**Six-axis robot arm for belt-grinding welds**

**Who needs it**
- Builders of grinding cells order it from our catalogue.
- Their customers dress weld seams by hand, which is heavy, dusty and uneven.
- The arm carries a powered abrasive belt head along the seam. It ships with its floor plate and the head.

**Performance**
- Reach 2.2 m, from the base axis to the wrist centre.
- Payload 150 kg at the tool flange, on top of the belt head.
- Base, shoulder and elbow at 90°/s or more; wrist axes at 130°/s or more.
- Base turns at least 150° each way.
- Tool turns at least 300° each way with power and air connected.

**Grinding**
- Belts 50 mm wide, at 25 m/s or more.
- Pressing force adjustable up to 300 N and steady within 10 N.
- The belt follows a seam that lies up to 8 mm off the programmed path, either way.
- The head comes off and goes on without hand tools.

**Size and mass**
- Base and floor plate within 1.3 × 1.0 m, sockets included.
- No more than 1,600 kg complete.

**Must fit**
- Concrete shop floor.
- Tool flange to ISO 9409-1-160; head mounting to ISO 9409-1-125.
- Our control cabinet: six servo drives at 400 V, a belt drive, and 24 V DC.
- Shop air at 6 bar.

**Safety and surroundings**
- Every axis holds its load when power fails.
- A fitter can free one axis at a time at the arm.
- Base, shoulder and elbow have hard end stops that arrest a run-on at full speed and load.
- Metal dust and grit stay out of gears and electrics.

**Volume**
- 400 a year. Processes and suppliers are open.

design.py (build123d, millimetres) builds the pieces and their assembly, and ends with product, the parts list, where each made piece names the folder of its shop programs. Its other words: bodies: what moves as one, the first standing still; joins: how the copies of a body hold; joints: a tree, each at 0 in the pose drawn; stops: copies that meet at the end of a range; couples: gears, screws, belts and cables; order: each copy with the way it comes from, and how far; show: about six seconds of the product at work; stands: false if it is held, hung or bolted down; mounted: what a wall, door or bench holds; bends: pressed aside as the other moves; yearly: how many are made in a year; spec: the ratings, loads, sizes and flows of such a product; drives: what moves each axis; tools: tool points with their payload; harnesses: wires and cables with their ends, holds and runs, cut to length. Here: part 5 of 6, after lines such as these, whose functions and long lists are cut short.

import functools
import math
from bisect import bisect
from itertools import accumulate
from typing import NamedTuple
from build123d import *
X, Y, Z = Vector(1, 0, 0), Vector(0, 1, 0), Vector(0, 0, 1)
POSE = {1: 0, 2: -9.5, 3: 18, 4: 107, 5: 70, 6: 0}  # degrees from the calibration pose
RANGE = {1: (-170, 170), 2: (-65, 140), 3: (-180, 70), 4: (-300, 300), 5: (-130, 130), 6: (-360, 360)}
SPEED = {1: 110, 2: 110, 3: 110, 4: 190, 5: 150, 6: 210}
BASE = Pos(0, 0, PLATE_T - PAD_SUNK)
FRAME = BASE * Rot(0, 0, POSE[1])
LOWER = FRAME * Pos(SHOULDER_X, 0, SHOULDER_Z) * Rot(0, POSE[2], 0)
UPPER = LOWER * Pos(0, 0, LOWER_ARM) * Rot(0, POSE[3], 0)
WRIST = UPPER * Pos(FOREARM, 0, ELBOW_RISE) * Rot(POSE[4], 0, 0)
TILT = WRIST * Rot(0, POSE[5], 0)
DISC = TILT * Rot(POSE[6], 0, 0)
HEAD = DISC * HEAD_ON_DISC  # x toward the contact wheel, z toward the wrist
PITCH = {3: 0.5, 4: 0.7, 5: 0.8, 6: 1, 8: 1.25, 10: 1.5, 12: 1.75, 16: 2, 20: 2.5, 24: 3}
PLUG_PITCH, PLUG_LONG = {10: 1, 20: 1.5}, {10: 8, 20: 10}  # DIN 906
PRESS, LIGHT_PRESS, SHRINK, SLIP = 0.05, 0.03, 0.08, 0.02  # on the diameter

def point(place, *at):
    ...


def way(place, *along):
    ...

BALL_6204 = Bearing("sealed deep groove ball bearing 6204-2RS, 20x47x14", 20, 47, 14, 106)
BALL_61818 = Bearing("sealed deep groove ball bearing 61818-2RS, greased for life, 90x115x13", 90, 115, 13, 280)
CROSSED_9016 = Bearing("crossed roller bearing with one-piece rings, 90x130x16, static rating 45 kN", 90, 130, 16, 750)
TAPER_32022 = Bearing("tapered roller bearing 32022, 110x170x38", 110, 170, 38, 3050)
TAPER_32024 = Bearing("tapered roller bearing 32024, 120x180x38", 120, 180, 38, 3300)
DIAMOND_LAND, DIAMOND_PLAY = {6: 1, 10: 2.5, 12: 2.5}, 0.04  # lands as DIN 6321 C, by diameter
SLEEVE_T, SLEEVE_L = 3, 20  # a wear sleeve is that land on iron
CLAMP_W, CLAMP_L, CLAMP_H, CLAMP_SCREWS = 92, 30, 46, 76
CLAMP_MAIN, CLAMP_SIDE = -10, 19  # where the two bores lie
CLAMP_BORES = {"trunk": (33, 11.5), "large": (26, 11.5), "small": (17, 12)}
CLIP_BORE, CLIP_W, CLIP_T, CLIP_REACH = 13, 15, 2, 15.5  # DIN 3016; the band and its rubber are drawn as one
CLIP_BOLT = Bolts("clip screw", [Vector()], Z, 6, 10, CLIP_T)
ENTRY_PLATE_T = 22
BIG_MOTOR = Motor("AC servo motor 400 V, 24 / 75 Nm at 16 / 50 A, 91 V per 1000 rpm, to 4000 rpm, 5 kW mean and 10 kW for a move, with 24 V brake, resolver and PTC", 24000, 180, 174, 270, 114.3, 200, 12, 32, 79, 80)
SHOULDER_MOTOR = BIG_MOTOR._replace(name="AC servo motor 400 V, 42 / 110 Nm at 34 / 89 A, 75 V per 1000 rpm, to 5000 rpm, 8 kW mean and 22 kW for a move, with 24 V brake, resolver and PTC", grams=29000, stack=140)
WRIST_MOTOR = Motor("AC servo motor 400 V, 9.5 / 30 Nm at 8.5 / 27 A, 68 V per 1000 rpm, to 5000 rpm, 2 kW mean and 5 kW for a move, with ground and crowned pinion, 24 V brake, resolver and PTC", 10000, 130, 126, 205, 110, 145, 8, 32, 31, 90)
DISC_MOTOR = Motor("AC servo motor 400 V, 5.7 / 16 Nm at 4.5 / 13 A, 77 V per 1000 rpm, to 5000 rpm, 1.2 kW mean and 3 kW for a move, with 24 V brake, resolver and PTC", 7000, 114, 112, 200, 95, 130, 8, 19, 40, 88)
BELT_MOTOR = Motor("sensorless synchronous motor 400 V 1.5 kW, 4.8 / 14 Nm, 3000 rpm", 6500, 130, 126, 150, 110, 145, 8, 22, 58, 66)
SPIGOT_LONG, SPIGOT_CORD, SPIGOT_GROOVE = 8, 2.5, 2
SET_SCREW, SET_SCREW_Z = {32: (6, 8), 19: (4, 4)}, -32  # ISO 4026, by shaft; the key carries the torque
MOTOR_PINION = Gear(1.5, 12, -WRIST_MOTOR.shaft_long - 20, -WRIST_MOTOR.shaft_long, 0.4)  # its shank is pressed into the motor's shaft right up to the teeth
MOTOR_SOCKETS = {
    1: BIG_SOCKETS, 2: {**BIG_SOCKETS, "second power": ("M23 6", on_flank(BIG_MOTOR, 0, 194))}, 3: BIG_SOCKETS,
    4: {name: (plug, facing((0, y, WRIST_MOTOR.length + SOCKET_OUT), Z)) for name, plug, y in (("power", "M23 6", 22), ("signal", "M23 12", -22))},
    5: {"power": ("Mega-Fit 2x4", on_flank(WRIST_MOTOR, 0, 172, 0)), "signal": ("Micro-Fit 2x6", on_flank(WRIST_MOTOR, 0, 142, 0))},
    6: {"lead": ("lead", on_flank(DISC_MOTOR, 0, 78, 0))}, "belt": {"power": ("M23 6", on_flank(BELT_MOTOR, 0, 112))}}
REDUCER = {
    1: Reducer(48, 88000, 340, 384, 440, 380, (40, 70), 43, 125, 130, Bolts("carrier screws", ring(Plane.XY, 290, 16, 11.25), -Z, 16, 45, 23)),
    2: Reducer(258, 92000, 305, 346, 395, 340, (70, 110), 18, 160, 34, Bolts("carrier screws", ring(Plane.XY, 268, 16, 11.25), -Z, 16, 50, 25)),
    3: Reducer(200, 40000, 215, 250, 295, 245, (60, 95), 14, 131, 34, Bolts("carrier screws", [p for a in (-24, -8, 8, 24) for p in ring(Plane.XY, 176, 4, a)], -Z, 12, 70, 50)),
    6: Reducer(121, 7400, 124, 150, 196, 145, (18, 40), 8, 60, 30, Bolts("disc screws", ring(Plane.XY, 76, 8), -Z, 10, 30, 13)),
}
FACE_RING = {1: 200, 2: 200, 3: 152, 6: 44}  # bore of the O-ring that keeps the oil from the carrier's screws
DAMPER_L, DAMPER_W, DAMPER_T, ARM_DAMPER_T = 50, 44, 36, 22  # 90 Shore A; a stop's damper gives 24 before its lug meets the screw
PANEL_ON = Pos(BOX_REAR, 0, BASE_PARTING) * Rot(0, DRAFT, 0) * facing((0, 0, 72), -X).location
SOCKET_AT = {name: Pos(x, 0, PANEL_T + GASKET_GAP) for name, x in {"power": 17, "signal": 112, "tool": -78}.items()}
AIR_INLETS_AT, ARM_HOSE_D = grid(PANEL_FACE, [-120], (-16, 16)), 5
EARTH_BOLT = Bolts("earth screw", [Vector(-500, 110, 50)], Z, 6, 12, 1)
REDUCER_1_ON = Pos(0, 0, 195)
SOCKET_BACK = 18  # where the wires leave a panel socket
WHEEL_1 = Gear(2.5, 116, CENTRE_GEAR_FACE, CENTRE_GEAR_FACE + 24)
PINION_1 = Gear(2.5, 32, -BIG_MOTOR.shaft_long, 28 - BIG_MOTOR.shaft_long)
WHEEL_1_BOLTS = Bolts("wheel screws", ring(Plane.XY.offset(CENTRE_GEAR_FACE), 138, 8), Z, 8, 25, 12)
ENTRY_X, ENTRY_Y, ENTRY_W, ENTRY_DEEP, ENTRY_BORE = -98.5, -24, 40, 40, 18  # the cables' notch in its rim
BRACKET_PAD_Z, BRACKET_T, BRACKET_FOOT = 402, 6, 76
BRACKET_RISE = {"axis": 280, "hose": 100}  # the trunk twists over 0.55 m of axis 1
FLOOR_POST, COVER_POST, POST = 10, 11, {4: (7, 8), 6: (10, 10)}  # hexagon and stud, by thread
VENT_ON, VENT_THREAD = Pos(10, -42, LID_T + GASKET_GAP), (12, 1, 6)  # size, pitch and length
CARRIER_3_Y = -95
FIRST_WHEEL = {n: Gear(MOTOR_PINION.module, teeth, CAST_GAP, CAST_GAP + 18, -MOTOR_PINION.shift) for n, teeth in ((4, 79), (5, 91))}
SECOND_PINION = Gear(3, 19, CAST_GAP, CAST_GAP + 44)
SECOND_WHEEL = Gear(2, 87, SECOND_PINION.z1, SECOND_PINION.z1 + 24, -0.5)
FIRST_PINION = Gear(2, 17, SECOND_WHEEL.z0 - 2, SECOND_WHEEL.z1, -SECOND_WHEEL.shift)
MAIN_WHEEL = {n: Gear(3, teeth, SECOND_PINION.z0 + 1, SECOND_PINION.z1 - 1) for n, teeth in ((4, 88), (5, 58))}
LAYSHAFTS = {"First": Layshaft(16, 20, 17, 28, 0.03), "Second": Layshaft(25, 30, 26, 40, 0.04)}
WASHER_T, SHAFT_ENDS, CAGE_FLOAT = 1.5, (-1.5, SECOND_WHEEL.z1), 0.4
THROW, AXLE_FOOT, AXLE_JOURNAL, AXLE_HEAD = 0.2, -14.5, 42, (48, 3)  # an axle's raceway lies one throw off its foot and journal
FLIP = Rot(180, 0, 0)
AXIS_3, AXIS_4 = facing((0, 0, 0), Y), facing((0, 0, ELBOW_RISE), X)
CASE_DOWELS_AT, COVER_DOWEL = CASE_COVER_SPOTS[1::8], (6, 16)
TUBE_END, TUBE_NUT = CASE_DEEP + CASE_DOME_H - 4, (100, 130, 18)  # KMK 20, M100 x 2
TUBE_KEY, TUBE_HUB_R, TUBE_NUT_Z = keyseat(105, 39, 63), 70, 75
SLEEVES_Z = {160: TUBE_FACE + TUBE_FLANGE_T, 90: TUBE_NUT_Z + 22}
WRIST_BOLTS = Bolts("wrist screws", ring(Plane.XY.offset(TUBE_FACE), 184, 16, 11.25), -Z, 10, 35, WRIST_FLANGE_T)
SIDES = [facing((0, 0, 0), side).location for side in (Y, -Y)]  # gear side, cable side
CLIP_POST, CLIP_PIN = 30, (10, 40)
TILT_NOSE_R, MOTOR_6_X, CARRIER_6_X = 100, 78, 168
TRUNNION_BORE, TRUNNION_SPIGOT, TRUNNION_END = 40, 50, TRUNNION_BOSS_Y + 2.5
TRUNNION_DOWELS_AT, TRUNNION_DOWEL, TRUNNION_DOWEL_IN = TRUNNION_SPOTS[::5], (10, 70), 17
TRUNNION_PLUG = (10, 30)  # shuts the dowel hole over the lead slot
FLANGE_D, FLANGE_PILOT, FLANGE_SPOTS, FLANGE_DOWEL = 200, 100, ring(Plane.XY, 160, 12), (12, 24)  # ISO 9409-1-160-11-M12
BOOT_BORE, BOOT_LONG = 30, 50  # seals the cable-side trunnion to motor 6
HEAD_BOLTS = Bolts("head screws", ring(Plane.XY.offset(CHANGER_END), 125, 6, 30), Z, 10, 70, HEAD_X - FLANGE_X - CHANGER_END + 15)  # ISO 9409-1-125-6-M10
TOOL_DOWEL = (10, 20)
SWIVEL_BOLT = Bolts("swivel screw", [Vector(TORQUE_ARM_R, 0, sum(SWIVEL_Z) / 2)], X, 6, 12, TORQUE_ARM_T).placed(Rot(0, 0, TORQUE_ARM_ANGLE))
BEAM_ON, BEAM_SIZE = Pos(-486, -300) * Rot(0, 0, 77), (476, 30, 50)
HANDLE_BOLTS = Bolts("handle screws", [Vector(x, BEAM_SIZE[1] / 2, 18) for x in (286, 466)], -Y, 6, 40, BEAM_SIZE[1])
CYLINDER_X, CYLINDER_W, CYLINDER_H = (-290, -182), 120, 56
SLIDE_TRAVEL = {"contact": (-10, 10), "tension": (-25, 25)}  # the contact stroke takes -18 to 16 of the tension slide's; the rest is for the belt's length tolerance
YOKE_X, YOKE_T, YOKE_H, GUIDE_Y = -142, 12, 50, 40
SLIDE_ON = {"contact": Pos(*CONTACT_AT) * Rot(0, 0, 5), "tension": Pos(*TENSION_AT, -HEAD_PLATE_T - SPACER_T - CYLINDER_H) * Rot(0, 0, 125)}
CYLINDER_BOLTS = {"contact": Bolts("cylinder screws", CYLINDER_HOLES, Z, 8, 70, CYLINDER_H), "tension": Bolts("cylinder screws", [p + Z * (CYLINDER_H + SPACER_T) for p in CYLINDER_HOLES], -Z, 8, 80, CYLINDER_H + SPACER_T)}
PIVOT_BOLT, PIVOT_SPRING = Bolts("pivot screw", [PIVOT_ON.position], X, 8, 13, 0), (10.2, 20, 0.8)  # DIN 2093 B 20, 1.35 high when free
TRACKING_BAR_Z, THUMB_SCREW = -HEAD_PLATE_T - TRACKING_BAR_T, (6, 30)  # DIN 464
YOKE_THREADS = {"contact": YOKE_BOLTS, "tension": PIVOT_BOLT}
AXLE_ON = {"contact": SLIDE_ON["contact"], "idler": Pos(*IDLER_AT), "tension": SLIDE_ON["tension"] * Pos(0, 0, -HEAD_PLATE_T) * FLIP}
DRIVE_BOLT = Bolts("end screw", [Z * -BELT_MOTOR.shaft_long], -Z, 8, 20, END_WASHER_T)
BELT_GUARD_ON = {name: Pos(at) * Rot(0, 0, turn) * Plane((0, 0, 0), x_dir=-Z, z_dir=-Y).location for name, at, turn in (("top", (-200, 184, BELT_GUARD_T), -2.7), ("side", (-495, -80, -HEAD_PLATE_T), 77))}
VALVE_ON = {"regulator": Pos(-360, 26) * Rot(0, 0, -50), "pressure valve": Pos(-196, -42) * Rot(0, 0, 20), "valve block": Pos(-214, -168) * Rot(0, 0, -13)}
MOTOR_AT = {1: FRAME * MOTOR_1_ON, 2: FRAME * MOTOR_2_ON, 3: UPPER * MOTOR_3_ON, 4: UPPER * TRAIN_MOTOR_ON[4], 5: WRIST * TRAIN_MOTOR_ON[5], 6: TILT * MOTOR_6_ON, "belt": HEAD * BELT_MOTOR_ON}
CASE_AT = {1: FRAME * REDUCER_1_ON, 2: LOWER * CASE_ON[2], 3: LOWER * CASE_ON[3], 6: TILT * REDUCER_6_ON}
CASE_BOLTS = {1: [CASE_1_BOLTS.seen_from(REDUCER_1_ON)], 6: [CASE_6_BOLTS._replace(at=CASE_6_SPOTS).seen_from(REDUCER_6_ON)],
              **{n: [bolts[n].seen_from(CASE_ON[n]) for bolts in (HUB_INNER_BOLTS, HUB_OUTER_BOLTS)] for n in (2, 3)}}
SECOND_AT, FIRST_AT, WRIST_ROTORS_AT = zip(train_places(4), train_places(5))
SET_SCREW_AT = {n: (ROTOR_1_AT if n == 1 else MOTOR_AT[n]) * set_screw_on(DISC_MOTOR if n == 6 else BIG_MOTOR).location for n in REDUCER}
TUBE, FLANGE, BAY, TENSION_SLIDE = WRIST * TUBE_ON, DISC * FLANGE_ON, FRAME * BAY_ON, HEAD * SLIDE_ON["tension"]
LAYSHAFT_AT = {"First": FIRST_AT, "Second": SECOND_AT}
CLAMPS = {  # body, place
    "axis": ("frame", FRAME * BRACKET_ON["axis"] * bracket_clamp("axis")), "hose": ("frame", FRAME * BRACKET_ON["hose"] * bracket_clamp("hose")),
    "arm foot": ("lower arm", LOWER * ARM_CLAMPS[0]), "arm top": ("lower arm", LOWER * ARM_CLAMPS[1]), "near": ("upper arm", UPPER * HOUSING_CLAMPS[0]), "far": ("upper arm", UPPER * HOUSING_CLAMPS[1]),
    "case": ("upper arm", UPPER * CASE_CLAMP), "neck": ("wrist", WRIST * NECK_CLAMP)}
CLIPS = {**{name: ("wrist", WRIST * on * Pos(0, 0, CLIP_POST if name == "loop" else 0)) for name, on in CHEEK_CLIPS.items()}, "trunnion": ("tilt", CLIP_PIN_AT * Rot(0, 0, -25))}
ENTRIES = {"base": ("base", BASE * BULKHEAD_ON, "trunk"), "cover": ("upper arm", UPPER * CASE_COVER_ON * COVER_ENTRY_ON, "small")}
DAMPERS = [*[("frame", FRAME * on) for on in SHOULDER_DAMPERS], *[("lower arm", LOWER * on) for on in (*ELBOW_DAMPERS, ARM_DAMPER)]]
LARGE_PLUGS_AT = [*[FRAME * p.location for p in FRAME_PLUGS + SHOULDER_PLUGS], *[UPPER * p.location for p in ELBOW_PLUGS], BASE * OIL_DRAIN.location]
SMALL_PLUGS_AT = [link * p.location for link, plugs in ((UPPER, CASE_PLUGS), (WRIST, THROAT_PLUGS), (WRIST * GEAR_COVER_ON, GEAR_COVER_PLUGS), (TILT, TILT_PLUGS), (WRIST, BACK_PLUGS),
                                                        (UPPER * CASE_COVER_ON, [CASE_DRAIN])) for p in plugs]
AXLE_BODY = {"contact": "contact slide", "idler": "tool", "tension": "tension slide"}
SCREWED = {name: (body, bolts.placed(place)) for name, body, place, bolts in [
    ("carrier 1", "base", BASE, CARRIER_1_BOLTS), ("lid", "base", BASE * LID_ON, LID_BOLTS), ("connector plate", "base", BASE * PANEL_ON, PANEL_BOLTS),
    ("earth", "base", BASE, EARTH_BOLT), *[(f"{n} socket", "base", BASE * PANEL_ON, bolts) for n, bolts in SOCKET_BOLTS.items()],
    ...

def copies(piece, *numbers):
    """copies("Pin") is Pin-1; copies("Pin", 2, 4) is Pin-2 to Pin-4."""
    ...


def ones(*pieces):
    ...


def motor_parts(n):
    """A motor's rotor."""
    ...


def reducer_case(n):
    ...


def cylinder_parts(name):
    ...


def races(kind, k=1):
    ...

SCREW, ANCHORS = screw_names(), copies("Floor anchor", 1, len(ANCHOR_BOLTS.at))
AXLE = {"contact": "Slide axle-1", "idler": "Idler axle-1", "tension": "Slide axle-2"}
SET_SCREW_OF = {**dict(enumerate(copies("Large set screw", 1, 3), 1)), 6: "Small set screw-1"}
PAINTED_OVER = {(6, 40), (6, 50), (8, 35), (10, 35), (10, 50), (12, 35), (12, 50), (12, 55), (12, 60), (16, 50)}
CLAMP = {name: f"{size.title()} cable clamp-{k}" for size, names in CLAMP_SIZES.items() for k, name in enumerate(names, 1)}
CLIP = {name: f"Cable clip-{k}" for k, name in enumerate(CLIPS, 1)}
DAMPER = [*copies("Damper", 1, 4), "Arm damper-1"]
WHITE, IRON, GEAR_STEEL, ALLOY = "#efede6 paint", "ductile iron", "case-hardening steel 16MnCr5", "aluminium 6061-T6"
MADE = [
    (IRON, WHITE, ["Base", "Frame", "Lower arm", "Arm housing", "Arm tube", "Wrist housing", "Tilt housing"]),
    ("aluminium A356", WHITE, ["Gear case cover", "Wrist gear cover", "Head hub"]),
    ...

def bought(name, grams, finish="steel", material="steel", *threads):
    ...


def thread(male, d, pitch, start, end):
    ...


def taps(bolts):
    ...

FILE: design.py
def motor_pieces(kind, motor, *cases):
    inside = {"stator": (0.36, "copper"), "rotor": (0.22, "steel"), "brake": (0.1, "blackened steel"), "resolver": (0.007, "brass")}
    return {**{case: bought(motor.name, 0.313 * motor.grams, WHITE, "aluminium") for case in cases or [kind]},
            **{f"{kind} {part}": bought(motor.name, share * motor.grams, finish) for part, (share, finish) in inside.items()},
            f"{kind} O-ring": {"bought": f"ORING {motor.spigot - 2 * SPIGOT_GROOVE:g}x{SPIGOT_CORD}"}}


def reducer_pieces(n):
    size, shaft = REDUCER[n], (DISC_MOTOR if n == 6 else BIG_MOTOR).shaft
    m = SET_SCREW[shaft][0]
    gear_threads = taps(WHEEL_1_BOLTS) if n == 1 else thread(False, m, PITCH[m], Vector(0, 0.75 * shaft, SET_SCREW_Z), Vector(0, shaft / 2, SET_SCREW_Z))
    return {f"Case {n} O-ring": {"bought": f"ORING {size.spigot - 2 * SPIGOT_GROOVE}x{SPIGOT_CORD}"}, f"Carrier {n} O-ring": {"bought": f"ORING {FACE_RING[n]}x{SPIGOT_CORD}"},
            f"Reducer {n} case": bought(size.name, 0.335 * size.grams, WHITE, "steel", *map(taps, CASE_BOLTS[n][1:])),
            f"Reducer {n} carrier": bought(size.name, 0.59 * size.grams, "steel", "steel", taps(size.carrier_bolts)),
            f"Reducer {n} bearing": bought(size.name, 0.028 * size.grams), f"Reducer {n} seal": bought(size.name, 0.003 * size.grams, "black rubber", "rubber FKM"),
            f"Reducer {n} input gear": bought(size.name, 0.016 * size.grams, "steel", "steel", gear_threads)}


BEARINGS = {"Front": TAPER_32024, "Rear": TAPER_32022, "Sealed": BALL_6204, "Crossed roller": CROSSED_9016, "Trunnion": BALL_61818}
CHANGER = "swivel tool changer, robot half and tool plate, locked by a spring and freed by air, with lock sensor, 1 air way and a 12-way slip ring 400 V 10 A"
CYLINDER = {name: f"low-friction air cylinder with rolling diaphragm and ball-bush guides, bore 40, stroke {out - back}, 6 bar, breakaway under 2 N, rod side vented" for name, (back, out) in SLIDE_TRAVEL.items()}
PIECES = {
    **{name: {"folder": name.lower().replace(" ", "_"), "material": material, "finish": finish} for material, finish, names in MADE for name in names},
    **{f"Screw M{b.m}x{b.length}": {"bought": f"ISO4762 M{b.m}x{b.length}", "finish": WHITE if (b.m, b.length) in PAINTED_OVER else "zinc steel"} for _, b in SCREWED.values()},
    "Screw M12x30": {"bought": "ISO4762 M12x30", "finish": "blackened steel"},
    "Foot bolt": {"bought": "ISO4017 M24x100", "finish": "blackened steel"},
    "Foot washer": {"bought": "ISO7089 M24", "finish": "blackened steel"},
    "Floor anchor": bought("bonded floor anchor M20 x 240 with nut and washer, drawn above the floor", 250, "#55595c paint"),  # the length that is bonded into the floor is left off
    **{name: {"bought": "ISO2338 {}x{}".format(*size)} for name, size in (("Cover dowel", COVER_DOWEL), ("Trunnion dowel", TRUNNION_DOWEL), ("Trunnion plug", TRUNNION_PLUG), ("Tool dowel", TOOL_DOWEL))},
    **{name: bought(f"hardened diamond locating pin {d} x {long}, ground to {d + LIGHT_PRESS:g} on its shank and {d - DIAMOND_PLAY:g} on its lands", d * d * long / 200)
       for name, (d, long) in (("Cover diamond dowel", COVER_DOWEL), ("Flange dowel", FLANGE_DOWEL), ("Tool diamond dowel", TOOL_DOWEL))},
    **motor_pieces("Main motor", BIG_MOTOR), **motor_pieces("Axis 2 motor", SHOULDER_MOTOR),
    **motor_pieces("Wrist motor", WRIST_MOTOR, "Axis 4 motor", "Axis 5 motor"), **motor_pieces("Axis 6 motor", DISC_MOTOR),
    **{name: piece for n in REDUCER for name, piece in reducer_pieces(n).items()},
    **{f"{kind} bearing {side}": bought(bearing.name, bearing.grams * (0.7 if (side == "inner") == ("tapered" in bearing.name) else 0.3))
       for kind, bearing in BEARINGS.items() for side in ("inner", "outer")},
    "Nose seal": bought("radial shaft seal DIN 3760 AS 160x190x15, FKM", 190, "black rubber", "rubber FKM"),
    "Shaft seal": bought("radial shaft seal DIN 3760 AS 90x110x8, FKM", 45, "black rubber", "rubber FKM"),
    "End seal": bought("end cover seal 40x7, NBR", 12, "black rubber", "rubber NBR"),  # keeps the oil of axis 5 out of the trunnion's bore
    **{name: bought(f"seal wear sleeve {d - 2 * SLEEVE_T}x{d}x{SLEEVE_L}, 58 HRC, plunge-ground", 1.45 * d) for name, d in zip(("Nose sleeve", "Tail sleeve"), SLEEVES_Z)},
    **{f"{kind} needle cage": bought(f"needle roller and cage assembly K {size.axle}x{size.bore}x{size.cage}", size.bore * size.cage / 32) for kind, size in LAYSHAFTS.items()},
    **{f"{kind} thrust washer": bought(f"bronze thrust washer {size.axle}x{size.washer}x{WASHER_T}", size.washer**2 / 150, "brass", "bronze") for kind, size in LAYSHAFTS.items()},
    "Axle O-ring": {"bought": f"ORING {AXLE_JOURNAL - 2 * SPIGOT_GROOVE}x{SPIGOT_CORD}"},
    "Motor boot": bought(f"rubber sleeve {BOOT_BORE} x {TRUNNION_BORE} x {BOOT_LONG}", 33, "black rubber", "rubber NBR"),
    "Tube shim": bought("precision shim ring 110x130x0.5", 15), "Trunnion shim": bought("precision shim ring 90x98x0.5", 5),
    "Roller spacer": bought("spacer sleeve 20.2 x 26 x 22", 36), "Damper bush": bought("flanged spacer bush 8.4 x 11 x 4", 2, "zinc steel"),
    **{f"{size} set screw": {"bought": "ISO4026 M{}x{}".format(*SET_SCREW[motor.shaft])} for size, motor in (("Large", BIG_MOTOR), ("Small", DISC_MOTOR))},
    "Tube key": bought("parallel key DIN 6885 A 28x16x63", 200), "Second key": bought("parallel key DIN 6885 A 10x8x20", 11), "First key": bought("parallel key DIN 6885 A 8x7x14", 5),
    "Lock nut": bought("shaft nut KMK 20, M100x2, with its own locking screw", 700, "steel", "steel", thread(False, TUBE_NUT[0], 2, Vector(), Z * TUBE_NUT[2])),
    **{f"{size} oil plug": bought(f"taper plug DIN 906 M{m}x{PLUG_PITCH[m]}", m**3 / 320, WHITE if m < 20 else "blackened steel", "steel", thread(True, m, PLUG_PITCH[m], Z * 2, Z * (2 - PLUG_LONG[m]))) for size, m in (("Large", 20), ("Small", 10))},
    **{f"{size.title()} cable clamp": bought("split twin cable clamp {} / {} mm".format(*bores), 80, "white plastic", "PA6") for size, bores in CLAMP_BORES.items()},
    **{f"{name.title()} entry plate": bought("split cable entry plate IP65, {} / {} mm".format(*CLAMP_BORES[size]), 200, "white plastic", "PA6") for name, (_, _, size) in ENTRIES.items()},
    "Power socket": bought("heavy-duty bulkhead socket, size 24 B, six modules: 16 poles 830 V 40 A, 16 poles 400 V 16 A, PE and a screen frame", 420, "grey paint", "aluminium"),
    "Signal socket": bought("M23 flange socket, 12 poles, 160 V 7 A", 60, "nickel", "brass"), "Tool socket": bought("M23 flange socket, 3 poles + PE 630 V 30 A and 5 poles 250 V 7 A", 60, "nickel", "brass"),
    "Air inlet": bought(f"bulkhead push-in fitting M12x1 for {ARM_HOSE_D} mm hose", 20, "nickel", "brass", thread(True, 12, 1, Vector(), Z * -12)), "Inlet nut": {"bought": "ISO4035 M12x1"},
    **{name: bought(f"hex spacer M{m}x{long}, male-female", grams, "brass", "brass", thread(True, m, PITCH[m], Vector(), Z * -POST[m][1]), thread(False, m, PITCH[m], Z * long, Z * (long - POST[m][1])))
       for name, m, long, grams in (("Floor post", 4, FLOOR_POST, 4), ("Clip post", CLIP_BOLT.m, CLIP_POST, 22))},
    "Cable clip": bought("rubber-lined P-clip DIN 3016, 12 x 15, M6", 12, "zinc steel"), "Clip pin": bought("dowel pin {} p6 x {} with inside thread M6".format(*CLIP_PIN), 22, "steel", "steel", taps(CLIP_BOLT)),
    "Cover post": bought(f"hex spacer M4x{COVER_POST}, tapped through", 3, "brass", "brass", thread(False, 4, 0.7, Vector(), Z * COVER_POST)),
    "Cover vent": bought("membrane vent M{}x{}, IP67".format(*VENT_THREAD), 3, "black plastic", "PA6", thread(True, *VENT_THREAD[:2], Vector(), Z * -VENT_THREAD[2])),
    "Battery": bought("lithium back-up battery pack 7.2 V, primary, with fuse and lead", 70, "blue plastic", "ABS"),
    "Cable entry": bought(f"split cable transit, {ENTRY_BORE} mm, with its polyurethane potting compound, IP65", 45, "black rubber", "rubber NBR"),
    "Grommet": bought("split four-hole sealing grommet IP65, 30 x 4, for lines of 4.5 to 5.5 mm", 11, "black rubber", "rubber NBR"),
    "Tool changer": bought(CHANGER, 2400, "aluminium", "aluminium"), "Tool plate": bought(CHANGER, 1700, "aluminium", "aluminium", taps(HEAD_BOLTS)),
    "Swivel ring": bought(CHANGER, 1400, "#2b2627 paint", "aluminium", taps(SWIVEL_BOLT)),
    **{f"{name.title()} cylinder": bought(unit, 1500, "aluminium", "aluminium") for name, unit in CYLINDER.items()},
    **{f"{name.title()} piston": bought(unit, 900, "steel", "steel", taps(YOKE_THREADS[name])) for name, unit in CYLINDER.items()},
    "Pivot screw": bought("shoulder screw ISO 7379 10x16, M8", 24, "blackened steel", "steel", thread(True, PIVOT_BOLT.m, PITCH[PIVOT_BOLT.m], Vector(), Z * -PIVOT_BOLT.length)),
    "Pivot disc spring": bought("disc spring DIN 2093 B 20, 20x10.2x0.8", 2, "blackened steel", "spring steel"),
    "Tracking screw": bought("knurled thumb screw DIN 464 M6x30", 32, "zinc steel", "steel", thread(True, THUMB_SCREW[0], PITCH[THUMB_SCREW[0]], Z * THUMB_SCREW[1], Vector())),
    "Tracking lock nut": {"bought": f"ISO4035 M{THUMB_SCREW[0]}"},
    "Handle": bought("bow handle 12 x 180, M6", 200, "blackened steel", "steel", taps(HANDLE_BOLTS)),
    "End washer": bought("shaft end washer 8.4 x 28 x 4", 18),
    "Belt motor": bought(BELT_MOTOR.name, 0.35 * BELT_MOTOR.grams, "black paint", "aluminium"),
    "Belt motor stator": bought(BELT_MOTOR.name, 0.4 * BELT_MOTOR.grams, "copper"),
    "Belt motor rotor": bought(BELT_MOTOR.name, 0.25 * BELT_MOTOR.grams, "steel", "steel", taps(DRIVE_BOLT)),
    "Abrasive belt": bought("endless abrasive belt 50 x 2160, P120", 130, "#8f8468 fabric", "fabric"),
    "Regulator": bought("precision air regulator with gauge and constant bleed, 0.5 to 6 bar within 0.005", 280, "black plastic", "aluminium"),
    "Pressure valve": bought("proportional pressure valve 24 V 3 W, 0 to 6 bar by 4 to 20 mA", 300, "white plastic", "aluminium"),
    "Valve block": bought("solenoid valve block 24 V 3 W, 6 bar", 480, "#e4e0d0 plastic", "aluminium"),
}
PIECES["Idler axle"] = {**PIECES["Slide axle"], "finish": "steel"}
PIECES["Arm tube"]["threads"] = thread(True, TUBE_NUT[0], 2, Z * (TUBE_NUT_Z + 3), Z * (TUBE_NUT_Z + 22))

BODIES = {
    "base": ones("Floor plate", "Base", "Reducer 1 carrier"),
    "frame": [*ones("Frame", "Cable tube", "Stop pin", "Cable bracket", "Hose bracket", "Measurement board", "Brake release board", "Battery", "Cable entry", "Board cover gasket", "Board cover", "Cover vent", "Button guard",
                    "Button membrane", "Hatch", "Hatch gasket", "Reducer 2 carrier"), *copies("Floor post", 1, 4), *copies("Cover post", 1, 4), *copies("Large oil plug", 1, 4), *reducer_case(1), *motor_parts(1)[1:], *motor_parts(2)[1:]],
    "lower arm": ["Lower arm-1", *reducer_case(2), *reducer_case(3)],
    "upper arm": [*ones("Arm housing", "Gear case cover", "Dress bracket", "Reducer 3 carrier", "Front bearing outer", "Rear bearing outer", "Nose seal", "Cover entry plate"), "Shaft seal-2", "Small oil plug-11",
                  *copies("Large oil plug", 5, 6), "Cover dowel-1", "Cover diamond dowel-1", *copies("Small oil plug", 1, 2), *motor_parts(3)[1:], *motor_parts(4)[1:]],
    "wrist": [*ones("Wrist housing", "Arm tube", "Nose sleeve", "Tail sleeve", "Front bearing inner", "Rear bearing inner", "Tube shim", "Tube key", "Axis 4 wheel", "Lock nut", "Wrist gear cover", "Wrist cable cover",
                    "Wrist gasket", "Grommet", "Clip post", "Crossed roller bearing outer", "Trunnion bearing outer"),
              "Cover dowel-2", "Cover diamond dowel-2", *copies("Shaft seal", 3, 4), *copies("Small oil plug", 3, 6), *copies("Small oil plug", 9, 10), *motor_parts(5)[1:]],
    "tilt": [*ones("Tilt housing", "Axis 5 wheel", "Torque arm", "Swivel ring", "End seal", "Motor boot", "Clip pin", "Trunnion plug", "Crossed roller bearing inner", "Trunnion bearing inner"),
             *[c for piece in ("Trunnion", "Trunnion shim", "Trunnion dowel") for c in copies(piece, 1, 2)], *copies("Small oil plug", 7, 8), *reducer_case(6), *motor_parts(6)[1:]],
    "tool": [*ones("Tool disc", "Reducer 6 carrier", "Flange dowel", "Adapter", "Tool changer", "Tool plate", "Head hub", "Head plate", "Head beam", "Corner plate", "Handle", "Top guard", "Side guard", "Belt motor",
                   "Belt motor stator", "Abrasive belt", "Regulator", "Pressure valve", "Valve block", "Contact cylinder", "Tension cylinder", "Cylinder spacer", "Tool dowel"), *copies("Tool diamond dowel", 1, 3)],
    "centre gear": ones("Reducer 1 input gear", "Axis 1 wheel"),
    "rotor 1": [motor_parts(1)[0], "Axis 1 pinion-1"],
    **{f"rotor {n}": [motor_parts(n)[0], f"Reducer {n} input gear-1"] for n in (2, 3, 6)},
    **{f"rotor {n}": motor_parts(n)[:1] for n in (4, 5)},
    **{f"second shaft {k + 3}": [f"Second pinion shaft-{k}", f"Second key-{k}", f"Second wheel-{k}", *copies("Second needle cage", 2 * k - 1, 2 * k)] for k in (1, 2)},
    **{f"first shaft {k + 3}": [f"First pinion shaft-{k}", f"First key-{k}", f"Axis {k + 3} first wheel-1", *copies("First needle cage", 2 * k - 1, 2 * k)] for k in (1, 2)},
    **{f"{name} slide": [cylinder_parts(name)[1], f"Wheel arm-{k}"] for k, name in enumerate(SLIDE_ON, 1)},
    **{f"{name} wheel": [f"Belt roller-{k}", *copies("Sealed bearing outer", 2 * k - 1, 2 * k)] for k, name in enumerate(AXLE_ON, 1)},
    "drive wheel": ["Belt motor rotor-1", "Drive wheel-1", "End washer-4"],
}
BODIES["contact wheel"].append("Contact tyre-1")
BODIES["tension slide"] += [*ones("Pivot screw", "Pivot disc spring", "Tracking bar"), *copies("Tracking screw", 1, 2), *copies("Tracking lock nut", 1, 2)]
for k, name in enumerate(AXLE_ON, 1):
    BODIES[AXLE_BODY[name]] += [AXLE[name], f"End washer-{k}", f"Roller spacer-{k}", *copies("Sealed bearing inner", 2 * k - 1, 2 * k)]
for n, case, carrier in ((1, "frame", "base"), (2, "lower arm", "frame"), (3, "lower arm", "upper arm"), (6, "tilt", "tool")):
    BODIES[case].append(f"Case {n} O-ring-1")
    BODIES[carrier].append(f"Carrier {n} O-ring-1")
    BODIES[f"rotor {n}"].append(SET_SCREW_OF[n])
for k, link in ((1, "upper arm"), (2, "wrist")):
    BODIES[link] += [f"First axle-{k}", f"Second axle-{k}", *[c for piece in ("First thrust washer", "Second thrust washer", "Axle O-ring", "Axle cap") for c in copies(piece, 2 * k - 1, 2 * k)]]
for k, (link, _) in enumerate(DAMPERS, 1):
    BODIES[link] += [DAMPER[k - 1], f"Damper bush-{k}"]
for name, (link, _) in CLAMPS.items():
    BODIES[link].append(CLAMP[name])
for name, (link, _) in CLIPS.items():
    BODIES[link].append(CLIP[name])
for name, (link, _) in SCREWED.items():
    BODIES[link] += SCREW[name]

# The gear wheels are shrunk on warm rather than pressed, and rubber-cased seals are drawn as fitted, without the oversize of their rims and lips
# Every screw is set in thread locker; flange sealant closes both gear covers, the cable tube's flange and the trunnions' seats. Neither is listed
PRESSED = [
    ("End seal-1", "Trunnion-1"), ("Grommet-1", "Wrist cable cover-1"), *[(f"Sealed bearing outer-{k}", f"Belt roller-{(k + 1) // 2}") for k in range(1, 7)], *zip(copies("Damper bush", 1, 5), DAMPER),
    *[(f"Second wheel-{k}", f"Second pinion shaft-{k}") for k in (1, 2)], *[(f"Axis {k + 3} first wheel-1", f"First pinion shaft-{k}") for k in (1, 2)],
    *[(piece, "Arm tube-1") for piece in ones("Axis 4 wheel", "Nose sleeve", "Tail sleeve")], *[(piece, "Trunnion-2") for piece in ones("Motor boot", "Clip pin", "Trunnion plug")], *zip([*copies("Tool diamond dowel", 1, 3), "Tool dowel-1"], ones("Adapter", *3 * ["Head hub"])),
    ("Nose seal-1", "Arm housing-1"), *zip(copies("Shaft seal", 1, 4), ones("Base", "Gear case cover", "Wrist housing", "Wrist housing")),
    *[(pin, "Floor plate-1") for pin in copies("Guide pin", 1, 2)], *[(pin, "Tilt housing-1") for pin in copies("Trunnion dowel", 1, 2)], ("Flange dowel-1", "Adapter-1"),
    *[pair for pin in ("Cover dowel", "Cover diamond dowel") for pair in zip(copies(pin, 1, 2), ones("Arm housing", "Wrist housing"))],
]

LINKS = ["base", "frame", "lower arm", "upper arm", "wrist", "tilt", "tool"]
AXES = {1: (FRAME * REDUCER_1_ON, Z), 2: (LOWER, Y), 3: (UPPER * Pos(0, CARRIER_3_Y, 0), Y), 4: (UPPER * Pos(AXIS_4.origin), X), 5: (TILT, Y), 6: (DISC * Pos(CARRIER_6_X, 0, 0), X)}
STAGES = {n: [MAIN_WHEEL[n].teeth / SECOND_PINION.teeth, SECOND_WHEEL.teeth / FIRST_PINION.teeth, FIRST_WHEEL[n].teeth / MOTOR_PINION.teeth] for n in (4, 5)}
RATIO = {**{n: size.ratio for n, size in REDUCER.items()}, 1: REDUCER[1].ratio * WHEEL_1.teeth / PINION_1.teeth, **{n: math.prod(STAGES[n]) for n in (4, 5)}}
MOTOR_TORQUE = {1: (24, 75), 2: (42, 110), 3: (24, 75), 4: (9.5, 30), 5: (9.5, 30), 6: (5.7, 16)}  # rated, peak
GEAR_LIMIT = {1: 7800, 2: 13700, 3: 9300, 4: 2800, 5: 1650, 6: 1500}  # the peak that the reducers and the last stage of each spur train bear
EFFICIENCY = 0.88


def hinge(name, on, moves, place, axis, **more):
    return {"name": name, "type": "hinge", "on": on, "moves": moves, "at": place.position, "axis": axis, **more}


def spindle(name, n, place, on=None):
    """A shaft of axis n's drive, parallel to that axis."""
    return hinge(name, on or LINKS[n - 1], name, place, way(*AXES[n]))


def couple(follows, drive, ratio, *between, **more):
    return {"follows": follows, "drive": drive, "ratio": ratio, "between": between, **more}


JOINTS = [
    *[hinge(f"axis {n}", LINKS[n - 1], LINKS[n], place, way(place, axis), range=[a - POSE[n] for a in RANGE[n]]) for n, (place, axis) in AXES.items()],
    spindle("centre gear", 1, CASE_AT[1], "frame"), spindle("rotor 1", 1, MOTOR_AT[1], "frame"), *[spindle(f"rotor {n}", n, MOTOR_AT[n]) for n in range(2, 7)],
    *[spindle(f"{name} shaft {n}", n, at[n - 4]) for n in (4, 5) for name, at in (("second", SECOND_AT), ("first", FIRST_AT))],
    *[hinge(f"{name} slide", "tool", f"{name} slide", HEAD * on * Pos(YOKE_X, 0, CYLINDER_H / 2), way(HEAD * on, X), type="slide", range=SLIDE_TRAVEL[name]) for name, on in SLIDE_ON.items()],
    hinge("drive wheel", "tool", "drive wheel", MOTOR_AT["belt"], way(HEAD, Z)),
    *[hinge(f"{name} wheel", AXLE_BODY[name], f"{name} wheel", HEAD * on, way(HEAD, Z)) for name, on in AXLE_ON.items()],
]
COUPLES = [
    couple("centre gear", "axis 1", REDUCER[1].ratio, "Reducer 1 input gear-1", "Reducer 1 carrier-1", unit=True),
    couple("rotor 1", "centre gear", -WHEEL_1.teeth / PINION_1.teeth, "Axis 1 pinion-1", "Axis 1 wheel-1"),
    *[couple(f"rotor {n}", f"axis {n}", sign * REDUCER[n].ratio, f"Reducer {n} input gear-1", f"Reducer {n} {output}-1", unit=True)
      for n, sign, output in ((2, -1, "case"), (3, -1, "carrier"), (6, 1, "carrier"))],
    *[stage for k, n in ((1, 4), (2, 5)) for stage in (
        couple(f"second shaft {n}", f"axis {n}", -STAGES[n][0], f"Second pinion shaft-{k}", f"Axis {n} wheel-1"),
        couple(f"first shaft {n}", f"second shaft {n}", -STAGES[n][1], f"First pinion shaft-{k}", f"Second wheel-{k}"),
        couple(f"rotor {n}", f"first shaft {n}", -STAGES[n][2], f"Wrist motor rotor-{k}", f"Axis {n} first wheel-1"))],
    *[{"follows": f"{name} wheel", "drive": "drive wheel", "between": [wheel, "Drive wheel-1"], "belt": "Abrasive belt-1"} for name, wheel in zip(AXLE_ON, ["Contact tyre-1", *copies("Belt roller", 2, 3)])],
]
DRIVES = [
    *[{"joint": f"axis {n}", "by": [motor_parts(n)[2], motor_parts(n)[0]], "rated": int(rated * RATIO[n] * EFFICIENCY), "peak": min(GEAR_LIMIT[n], int(peak * RATIO[n] * EFFICIENCY)), "speed": SPEED[n], "brake": True}
      for n, (rated, peak) in MOTOR_TORQUE.items()],
    {"joint": "drive wheel", "by": ones("Belt motor stator", "Belt motor rotor"), "rated": 4.8, "peak": 14, "speed": 18000},
    *[{"joint": f"{name} slide", "by": cylinder_parts(name), "rated": 680, "peak": 750, "speed": 200} for name in SLIDE_ON],  # air only pushes out, and the belt pushes back
]


# ---------------------------------------------------------------- order of assembly
def put(what, place=None, out=Z, travel=60):
    """A step; the pieces come from the side out of this place."""
    return {"put": [what] if isinstance(what, str) else what, **({"from": way(place, out), "travel": travel} if place else {})}


DEEP_SET = {"motor 5": 260, "motor 4": 290, "carrier 3": 300, "neck clamp": 180, "base entry": 220, "earth": 130, "battery": 110, "measurement board": 110}


def fasten(*joints):
    return [put(SCREW[joint], Pos(), SCREWED[joint][1].out, SCREWED[joint][1].length + DEEP_SET.get(joint, 15)) for joint in joints]


def fit(what, joint, travel=60):
    """Puts a piece on from the side of its screws, and screws it down."""
    return [put(what, Pos(), SCREWED[joint][1].out, travel), *fasten(joint)]


def group(name, steps, place, out=Z, travel=200):
    return [{"group": name, "steps": steps}, put(f"@{name}", place, out, travel)]


def reducer_steps(n):
    return [put([*reducer_case(n), f"Reducer {n} carrier-1", *(["Reducer 1 input gear-1"] if n == 1 else [])]), put(f"Case {n} O-ring-1", CASE_AT[n]), put(f"Carrier {n} O-ring-1", CASE_AT[n], -Z)]


def fit_reducer(n, joint):
    return [*group(f"reducer {n}", reducer_steps(n), CASE_AT[n], -Z, 80), *fasten(joint)]


def fit_motor(n, gear=None):
    *unit, o_ring = motor_parts(n)
    steps = [put(unit), put(o_ring, MOTOR_AT[n], -Z, 90), *([put(gear, MOTOR_AT[n], -Z, 90), put(SET_SCREW_OF[n], SET_SCREW_AT[n], Z, 30)] if gear else [])]
    return [*group(f"motor {n}", steps, MOTOR_AT[n], Z, 330), *fasten(f"motor {n}")]


def fit_clamps(*names):
    return [step for name in names for step in fit(CLAMP[name], f"{name} clamp", 220 if name == "neck" else 60)]


def fit_dampers(*numbers):
    return [step for k in numbers for step in (put(DAMPER[k - 1], DAMPERS[k - 1][1], Z, 30), *fit(f"Damper bush-{k}", f"damper {k}", DAMPER_T + 4))]


def fit_plugs(size, places, first, last):
    return [put(f"{size} oil plug-{k}", places[k - 1], Z, 20) for k in range(first, last + 1)]


def fit_train(n, cover, joint):
    """Both shafts with their wheels and cages, then the cover, and through that the axles: the second is set to the main wheel and capped, and then the first to the second."""
    k, floor, shafts, axles = n - 3, FIRST_AT[n - 4], [], []
    for cap, kind, wheel, side in ((2 * k - 1, "First", f"Axis {n} first wheel-1", -Z), (2 * k, "Second", f"Second wheel-{k}", Z)):
        at, cages, washers = LAYSHAFT_AT[kind][k - 1], *(copies(f"{kind} {piece}", 2 * k - 1, 2 * k) for piece in ("needle cage", "thrust washer"))
        steps = [put(f"{kind} pinion shaft-{k}"), put(f"{kind} key-{k}", at, X, 20), put(wheel, at, side), put(cages[0], at, -Z), put(cages[1], at)]
        shafts += [put(washers[0], floor), *group(f"{kind.lower()} pinion shaft {k}", steps, floor, Z, 90), put(washers[1], floor)]
        axles[:0] = [*group(f"{kind.lower()} axle {k}", [put(f"{kind} axle-{k}"), put(f"Axle O-ring-{cap}", floor, -Z, 100)], floor, Z, 110), *fit(f"Axle cap-{cap}", f"cap {cap}")]
    return [*shafts, put([f"Cover dowel-{k}", f"Cover diamond dowel-{k}"], floor), *fit(cover, joint, 100), *axles]


def fasten_wrist():
    """These screws go in from the side, along the wrist's neck."""
    ways = [[way(TUBE, WRIST_BOLTS.out * (WRIST_BOLTS.length + 2)), way(TUBE, 2 * p.X, 2 * p.Y, 0)] for p in WRIST_BOLTS.at]
    return [{"put": [screw], "path": path} for screw, path in zip(SCREW["wrist"], ways)]


def fit_roller(k, name):
    at = HEAD * AXLE_ON[name]
    steps = [put(f"Belt roller-{k}"), *([put("Contact tyre-1", at)] if k == 1 else []), put(races("Sealed", 2 * k - 1), at), put(f"Roller spacer-{k}", at, -Z), put(races("Sealed", 2 * k), at, -Z)]
    return [*fit(AXLE[name], f"{name} axle", 80), *group(f"{name} roller", steps, at, -Z, 70), *fit(f"End washer-{k}", f"{name} wheel", 30)]


def fit_tracking():
    screws = [step for k in (1, 2) for step in group(f"tracking screw {k}", [put(f"Tracking screw-{k}"), put(f"Tracking lock nut-{k}", HEAD, Z, 40)], HEAD, -Z, 40)]
    return [*[put(piece, TENSION_SLIDE, X, 40) for piece in ("Wheel arm-2", "Pivot disc spring-1", "Pivot screw-1")], *fit("Tracking bar-1", "tracking bar"), *screws]


def fit_slide(name, arm_steps, roller):
    steps = [put(cylinder_parts(name)), *arm_steps, *fit_roller(roller, name)]
    return [*group(f"{name} slide", steps, HEAD, CYLINDER_BOLTS[name].out), *fasten(f"{name} cylinder")]


FOOT_STEPS = [
    put("Frame-1"), put("Stop pin-1", FRAME, -Z, 70), *fasten("stop pin"),
    *group("reducer 1", [*reducer_steps(1), *fit("Axis 1 wheel-1", "wheel 1")], FRAME, -Z), *fasten("case 1"),
    *group("base", [put("Base-1"), put("Shaft seal-1", BASE), *fit_plugs("Large", LARGE_PLUGS_AT, 7, 7), *fit("Base entry plate-1", "base entry", 240), *fasten("earth")], BASE, -Z), *fasten("carrier 1"),
    *fit("Cable tube-1", "cable tube", 240),
]
TILT_STEPS = [
    put("Tilt housing-1"), *fit_reducer(6, "case 6"), *fit_motor(6, "Reducer 6 input gear-1"), *fit_plugs("Small", SMALL_PLUGS_AT, 7, 8),
    *fit("Torque arm-1", "torque arm"), *fit("Tool disc-1", "disc", 110),
]
WRIST_STEPS = [
    put("Wrist housing-1"), *fit_plugs("Small", SMALL_PLUGS_AT, 3, 4), *fit_plugs("Small", SMALL_PLUGS_AT, 9, 10),
    *[put(what, WRIST * SIDES[k]) for k, kind in enumerate(("Crossed roller", "Trunnion")) for what in (f"Shaft seal-{k + 3}", races(kind), f"Trunnion shim-{k + 1}")],
    *group("tilt housing", TILT_STEPS, TILT, X, 330),
    put("Trunnion-1", WRIST, Y), put("End seal-1", WRIST, Y), *fit("Trunnion-2", "trunnion 2", 80), put("Motor boot-1", WRIST, -Y, 120), put(ones("Clip pin", "Trunnion plug"), WRIST, -Y, 80),
    put("Axis 5 wheel-1", WRIST, Y), put(copies("Trunnion dowel", 1, 2), WRIST, Y, 90), *fasten("trunnion 1"),
    *fit_train(5, "Wrist gear cover-1", "gear cover"), *fit_plugs("Small", SMALL_PLUGS_AT, 5, 6), *fit_motor(5), *fit_clamps("neck"),
    put("Clip post-1", WRIST, -Y), *[step for name in CLIPS for step in fit(CLIP[name], f"{name} clip")],
]
UPPER_STEPS = [
    put("Arm housing-1"), put(races("Front"), UPPER, X, 80), put("Nose seal-1", UPPER, X),
    *group("arm tube", [put("Arm tube-1"), put("Nose sleeve-1", TUBE, Z, 460), put("Tail sleeve-1", TUBE)], UPPER, X, 480), put(races("Rear"), UPPER, -X, 180), put("Tube shim-1", UPPER, -X, 140),
    {"put": ["Tube key-1"], "path": [way(TUBE, X * 12), way(TUBE, Z * 140)]}, put("Axis 4 wheel-1", UPPER, -X, 140), put("Lock nut-1", UPPER, -X, 110),
    *fit_train(4, "Gear case cover-1", "case cover"), put("Shaft seal-2", UPPER, -X), *fit("Cover entry plate-1", "cover entry"), *fit_plugs("Small", SMALL_PLUGS_AT, 1, 2), *fit_plugs("Large", LARGE_PLUGS_AT, 5, 6),
    *fit_plugs("Small", SMALL_PLUGS_AT, 11, 11), *fit("Dress bracket-1", "dress bracket", 30), *fit_clamps("near", "far", "case"),
]
LOWER_STEPS = [
    put("Lower arm-1"), *[step for n in (2, 3) for step in (*fit_reducer(n, f"case {n} inner"), *fasten(f"case {n} outer"))], *fit_dampers(3, 4, 5), *fit_clamps("arm foot", "arm top"),
]
PANEL_STEPS = [
    put("Connector plate-1"), *fit("Power socket-1", "power socket"), *fit("Signal socket-1", "signal socket"), *fit("Tool socket-1", "tool socket"),
    put(copies("Air inlet", 1, 2), PANEL_ON), put(copies("Inlet nut", 1, 2), PANEL_ON, -Z),
]
COVER_STEPS = [
    put("Brake release board-1"), put(copies("Cover post", 1, 4), BAY), *fasten("brake board"), put("Board cover-1", BAY), put("Button membrane-1", BAY), *fit("Button guard-1", "button guard"),
    put("Hatch gasket-1", BAY), *fit("Hatch-1", "hatch"), put("Cover vent-1", BAY),
]
HEAD_STEPS = [
    put("Head plate-1"), *fit_roller(2, "idler"), *fit_slide("contact", fit("Wheel arm-1", "contact arm"), 1), put("Cylinder spacer-1", HEAD, -Z), *fit_slide("tension", fit_tracking(), 3),
    *fit(ones("Belt motor", "Belt motor stator", "Belt motor rotor"), "motor belt", 80), put("Drive wheel-1", HEAD, -Z), *fit("End washer-4", "drive wheel"),
    *group("beam", [put("Head beam-1"), put("Handle-1", HEAD * BEAM_ON, Y), *fasten("handle"), *fit("Corner plate-1", "corner plate")], HEAD), *fasten("beam"),
    *[step for name in VALVE_ON for step in fit(f"{name.capitalize()}-1", name, 30)],
    *[step for name, on in BELT_GUARD_ON.items() for step in (put(f"{name.title()} guard-1", HEAD * on, -Z), *fasten(f"{name} guard"))], put("Abrasive belt-1", HEAD, -Z, 90),
    *group("hub", [put("Head hub-1"), put("Tool diamond dowel-2", HEAD), put(["Tool dowel-1", "Tool diamond dowel-3"], HEAD, -Z)], HEAD), *fasten("hub"), put("Tool plate-1", HEAD), *fasten("head"),
]
ORDER = [
    put("Floor plate-1"), put(ANCHORS, BASE), put(copies("Guide pin", 1, 2), BASE),
    *group("foot", FOOT_STEPS, BASE), put(copies("Foot washer", 1, 8), BASE), put(copies("Foot bolt", 1, 8), BASE, Z, 120),
    *fit_motor(1, "Axis 1 pinion-1"), *fit_plugs("Large", LARGE_PLUGS_AT, 1, 4), *fit_dampers(1, 2),
    *fit("Cable bracket-1", "axis bracket"), *fit("Hose bracket-1", "hose bracket"), *fit_clamps("axis", "hose"),
    *group("lower arm", LOWER_STEPS, FRAME, -Y), *fasten("carrier 2"), *fit_motor(2, "Reducer 2 input gear-1"),
    *group("upper arm", UPPER_STEPS, UPPER, Y), *fasten("carrier 3"), *fit_motor(4), *fit_motor(3, "Reducer 3 input gear-1"), *group("wrist", WRIST_STEPS, UPPER, X), *fasten_wrist(),
    put("Connector gasket-1", PANEL_ON), *group("connector plate", PANEL_STEPS, PANEL_ON), *fasten("connector plate"),
    *fit("Battery-1", "battery", 120), put(copies("Floor post", 1, 4), BAY, Z, 120),
    *fit("Measurement board-1", "measurement board", 120), put("Cable entry-1", BAY),
    *group("adapter", [put("Adapter-1"), put("Flange dowel-1", FLANGE, -Z), put("Tool diamond dowel-1", FLANGE)], FLANGE), *fasten("adapter"), *fit(ones("Tool changer", "Swivel ring"), "changer"), *fasten("swivel"),
    put("Lid gasket-1", BASE), *fit("Base lid-1", "lid"), put("Board cover gasket-1", BAY), *group("board cover", COVER_STEPS, BAY), *fasten("board cover"),
    put("Wrist gasket-1", WRIST, -Y), *fit("Wrist cable cover-1", "cable cover"), put("Grommet-1", WRIST, -Y),
    *group("belt head", HEAD_STEPS, FLANGE),
]

# ---------------------------------------------------------------- wiring
def end(on, by, place, **more):
    """A harness's end that leaves along the z of a place."""
    return {"on": on, "by": by, "at": place.position, "out": way(place, Z), "row": way(place, X), **more}


def behind_panel(at):
    return BASE * PANEL_ON * at * Pos(0, 0, -SOCKET_BACK) * FLIP


def panel_socket(name, piece, by, **more):
    return end("Connector plate-1", by, behind_panel(SOCKET_AT[name]), drawn=piece, fitted_in_place=True, **more)


def clamped(bore):
    return {**{name: {"by": CLAMP[name], "at": point(at, bore, 0, CLAMP_H / 2), "along": way(at, Y)} for name, (_, at) in CLAMPS.items()},
            **{name: {"by": f"{name.title()} entry plate-1", "at": point(at, bore, 0, ENTRY_PLATE_T / 2), "along": way(at, Z)} for name, (_, at, _) in ENTRIES.items()}}


def led(link, *points):
    return [point(link, p) for p in points]


def covered(cover, *runs):
    return [{"via": run, "cover": cover} for run in runs]


def clipped(name):
    at = CLIPS[name][1]
    return {"by": CLIP[name], "at": point(at, CLIP_REACH, 0, CLIP_BORE / 2 + CLIP_T), "along": way(at, Y)}


def inline_plug(name, toward, mate):
    """The pairs behind the wrist's cable cover, where the tilt housing's lead parts from the harness."""
    by, z = {"power": ("Mini-Fit 2x4", -46), "signal": ("Micro-Fit 2x6", -22)}[name]
    return {"by": by, "body": "wrist", "at": point(WRIST, -255, -131, z), "out": way(WRIST, -toward), "row": way(WRIST, Z), "mates": mate + name}


def cable(kind, start, first, stop, second, nets, colours, amps):
    """Its cores go to pins in a row, from pin first at one end and from pin second at the other."""
    cores = [[net, str(first + k), str(second + k), colour, 0 if net in ("PE", "SCREEN") else amps] for k, (net, colour) in enumerate(zip(nets.split(), colours.split()))]
    size = kind.split()[0]
    return {"kind": kind, **({"d": CABLE_D[size]} if size in CABLE_D else {}), "from": start, "to": stop, "cores": cores}


def singles(size, start, first, stop, *more):
    return [[net, f"{start}.{a}", f"{stop}.{b}", f"{size} {colour}", amps] for net, a, b, colour, amps in cable(size, start, first, stop, *more)["cores"]]


def phases(n, start, first, stop, screens=0):
    """Three singles, each in its own screen, which lets them twist twice as far as one cable. Screens that end at a plastic plug take its pins 5 to 7."""
    three = [cable(f"1x{MOTOR_MM2[n]} screened robot cable", start, first + k, stop, 1 + k, f"{phase}{n}", PHASE_COLOURS.split()[k], MOTOR_AMPS[n]) for k, phase in enumerate("UVW")]
    for k, one in enumerate(three if screens else ()):
        one["cores"].append(["SCREEN", str(screens + k), str(5 + k), "screen", 0])
    return three


def earth_wire(n, start, first, stop):
    return ["PE", f"{start}.{first + 3}", f"{stop}.4", f"{MOTOR_MM2[n]} mm2 flex green-yellow"]


def resolver_cable(n):
    """Three twisted pairs and their screen, on pins 1 to 7 of the motor's signal plug."""
    plug, first = "arm resolvers" if n < 4 else "wrist resolvers", 1 + 7 * ((n - 1) % 3)
    return cable("6x0.14 screened robot cable", plug, first, f"motor {n} signal", 1, resolver_nets(n), f"{SIGNAL_COLOURS} screen", 0.03)


def resolver_nets(n):
    return f"EXC{n} GND SIN{n} GND COS{n} GND SCREEN"


def lead_pair(k):
    """One of the resolver's pairs in the lead of motor 6; their three screens are twisted into one tail at each end."""
    nets, colours = (" ".join(row.split()[2 * k:2 * k + 2]) for row in (resolver_nets(6), SIGNAL_COLOURS))
    pair = cable("2x0.14 screened robot cable", "signal", 1 + 2 * k, "motor", 8 + 2 * k, nets, colours, 0.03)
    if k == 0:
        pair["cores"].append(["SCREEN", "7", "14", "screen", 0])
    return pair


def brake_wires(n):
    return [[net, f"brakes.{a}", f"motor {n} signal.{b}", f"{BRAKE_MM2[n]} mm2 flex {colour}", BRAKE_AMPS[n]] for net, a, b, colour in ((f"BRAKE{n}", n, 10, "red"), ("BRAKE_0V", n + 6, 11, "blue"))]


def hose(start, stop, d=6):
    return {"kind": f"light blue PU hose {d}x{d - 2}", "d": d, "from": start, "to": stop}


def valve_end(name, mouth, by="fitting"):
    return end(f"{name.capitalize()}-1", by, HEAD * VALVE_ON[name] * mouth.location)


def head_hose(name, start, stop, length, *points):
    return {"name": name, "ends": {"a": start, "b": stop}, "runs": [["a", length, *led(HEAD, *points), "b"]], "cables": [hose("a", "b")]}


PHASE_COLOURS, SIGNAL_COLOURS = "brown black grey green-yellow", "white brown green yellow grey pink"
MOTOR_AMPS = {1: 16, 2: 17, 3: 16, 4: 8.5, 5: 8.5, 6: 4.5}  # in a core, at rated torque; motor 2 has two sets side by side
CABLE_D = {"1x1.5": 4.7, "1x0.75": 4, "2x0.14": 4, "6x0.14": 5, "4x0.25": 5.3}  # of the screened cables whose screens go to pins
MOTOR_MM2 = {1: 4, 2: 4, 3: 4, 4: 1.5, 5: 1.5, 6: 0.75}
POWER_PIN = {1: 17, 2: 21, 3: 29, 4: 1, 5: 5, 6: 13}  # the first of each motor's four; 17 to 32 are the 40 A contacts
SCREEN_PIN = {5: 34, 6: 37}  # clamps of the socket's screen frame
POWER_WAYS = [*[(n, "power", first, f"motor {n} power") for n, first in POWER_PIN.items()], (2, "power", POWER_PIN[2] + 4, "motor 2 second power")]
BRAKE_AMPS, BRAKE_MM2 = {1: 0.75, 2: 0.75, 3: 0.75, 4: 0.46, 5: 0.46, 6: 0.42}, {1: 0.75, 2: 0.75, 3: 0.75, 4: 0.5, 5: 0.5, 6: 0.5}
PTC_CHAIN = ["signal.6", *[f"motor {n} signal.{pin}" for n in AXES for pin in (8, 9)], "signal.7"]
# Board, socket and free length. No two sockets in the recess are alike, so no plug fits another's.
BOARD_ENDS = {"arm resolvers": ("Measurement board-1", "J1", 100), "wrist resolvers": ("Measurement board-1", "J2", 130), "link": ("Measurement board-1", "J3", 150),
              "brake supply": ("Brake release board-1", "J1", 190), "brakes": ("Brake release board-1", "J2", 180)}
KEYED = "each motor's inserts have a coding of their own"

# The cabinet holds the drives, the contactors and the stop circuit, which cuts the drives and LIFT. It feeds:
#   400 V, three phases from each of six drives (16, 34, 16, 8.5, 8.5 and 4.5 A, which each drive watches; peaks to 3 times that): power socket 1-8 and 13-32, to the motors' power plugs;
#   24 V 3.6 A, fused at 5 A, to lift all brakes (LIFT) or one by its button: power socket 9-12, to the brake release board, which fuses each brake and feeds it by a pair of its own, with 1.1 V lost at most;
#   24 V 0.3 A, fused at 0.5 A, and RS-485: signal socket 1-5, to the measurement board, which excites and reads the six resolvers (in bursts from its battery when off);
#   5 V 1 mA through the six PTCs in a chain: signal socket 6-7;
#   400 V 3.3 A from the belt drive, and 24 V 0.3 A, fused at 1 A, with the valves' and the lock's signals: tool socket, through the swivel's slip ring to the head;
#   air at 6 bar: inlet 1 through the swivel to the belt's tension and contact cylinders, inlet 2 to unlock the changer.
# Twist in degrees a metre each way, against what the thickest cable there bears: axis 1, 310 against 323; axis 4, 385 against 386.
# The resolvers' screens are earthed to the frame through the measurement board's posts. The phases' screens are earthed at both ends: on the power socket's screen frame, and
# by the M23 plugs' shells, or by pins that motors 5 and 6 join to their cases.
ARM_HARNESS = {
    "name": "Arm harness", "after": "Cable entry-1",
    "ends": {
        "power": panel_socket("power", "Power socket-1", "heavy-duty 39", amps=40, mm2=6), "signal": panel_socket("signal", "Signal socket-1", "M23 12"),
        "earth": {"on": SCREW["earth"][0], "by": "ring M6", "at": point(BASE, EARTH_BOLT.at[0]), "out": -Y, "row": Z},
        **{f"motor {n} {name}": end(motor_parts(n)[1], plug, MOTOR_AT[n] * mouth.location, keyed=KEYED) for n in range(1, 6) for name, (plug, mouth) in MOTOR_SOCKETS[n].items()},
        **{name: {"board": board, "ref": ref} for name, (board, ref, _) in BOARD_ENDS.items()},
        **{f"motor 6 {name}": inline_plug(name, X, "Axis 6 lead.") for name in ("power", "signal")},
    },
    "holds": {
        **clamped(CLAMP_MAIN),
        "entry": {"by": "Cable entry-1", "at": point(BAY, ENTRY_X, ENTRY_Y, -ENTRY_DEEP / 2), "along": way(BAY, X)}, "shoulder": {"at": point(FRAME, 5, 0, BRACKET_PAD_Z + BRACKET_RISE["axis"] + 48), "along": Z},
    },
    "runs": [
        ["signal", 235, "base"], ["power", 170, "earth"], ["base", 1045, *led(BASE, (-110, 30, 60), (10, 10, 130), (8, 0, 230)), "axis"], ["axis", 48, "shoulder"],
        *[["entry", length, name] for name, (board, _, length) in BOARD_ENDS.items() if board == "Measurement board-1"],
        *covered("white sleeve", ["shoulder", 530, *led(FRAME, (-40, 120, 790), (-130, 270, 700)), "motor 1 power"], ["shoulder", 465, *led(FRAME, (-30, 120, 775), (-105, 250, 690)), "motor 1 signal"],
                 *[["shoulder", length, *led(FRAME, (5, 120, 810 + z), (30, 280 + y, 725 + z)), f"motor 2 {name}"] for name, length, y, z in (("power", 535, 10, 10), ("signal", 520, 10, -20), ("second power", 500, -20, -5))]),
        *covered("ties", ["power", 205, "base"], ["entry", BOARD_ENDS["brake supply"][2], *led(BAY, (0, -42, -45), (30, -44, -62)), "brake supply"],
                 ["entry", BOARD_ENDS["brakes"][2], *led(BAY, (-30, -6, -40), (10, 0, -62)), "brakes"], ["neck", 145, "motor 5 power"], ["neck", 130, "motor 5 signal"],
                 ["neck", 290, *led(WRIST, (-405, -70, -36), (-350, -131, -46)), "motor 6 power"], ["neck", 280, *led(WRIST, (-405, -70, -20), (-350, -131, -22)), "motor 6 signal"]),
        *covered("sleeve", ["shoulder", 775, *led(FRAME, (-20, 70, 825), (-66, 135, 720), (-80, 50, 605), (-76, -30, 590), (-30, -120, 590)), "hose"], ["hose", 820, *led(FRAME, (130, -250, 390), (280, -262, 580)), "arm foot"],
                 ["arm foot", 613, "arm top"], ["arm top", 710, *led(LOWER, (30, -360, 1050)), "near"], ["near", 222, "far"], ["cover", 780, *led(UPPER, (-100, 5, 187), (200, 18, 196)), "neck"]),
        *covered("braid", ["shoulder", 445, *led(FRAME, (20, 70, 725), (15, 140, 620), (10, 156, 520)), "entry"],
                 ["far", 470, *led(UPPER, (50, 275, 205)), "case"], ["case", 470, *led(UPPER, (-300, 262, 186), (-372, 80, 188)), "cover"]),
        *covered("sleeve", ["far", 480, *led(UPPER, (170, 240, 170), (250, 240, 40)), "motor 3 power"], ["far", 420, *led(UPPER, (170, 225, 170), (235, 232, 60)), "motor 3 signal"],
                 ["far", 290, *led(UPPER, (175, 190, 250), (205, 200, 190)), "motor 4 power"], ["far", 290, *led(UPPER, (180, 175, 260), (222, 180, 195)), "motor 4 signal"]),
    ],
    "cables": [
        *[one for n, *ends in POWER_WAYS for one in phases(n, *ends, SCREEN_PIN.get(n))], *[resolver_cable(n) for n in AXES],
        cable("4x0.25 screened robot cable", "signal", 1, "link", 1, "+24V GND LINK_A LINK_B SCREEN", "white brown green yellow screen", 0.3),
    ],
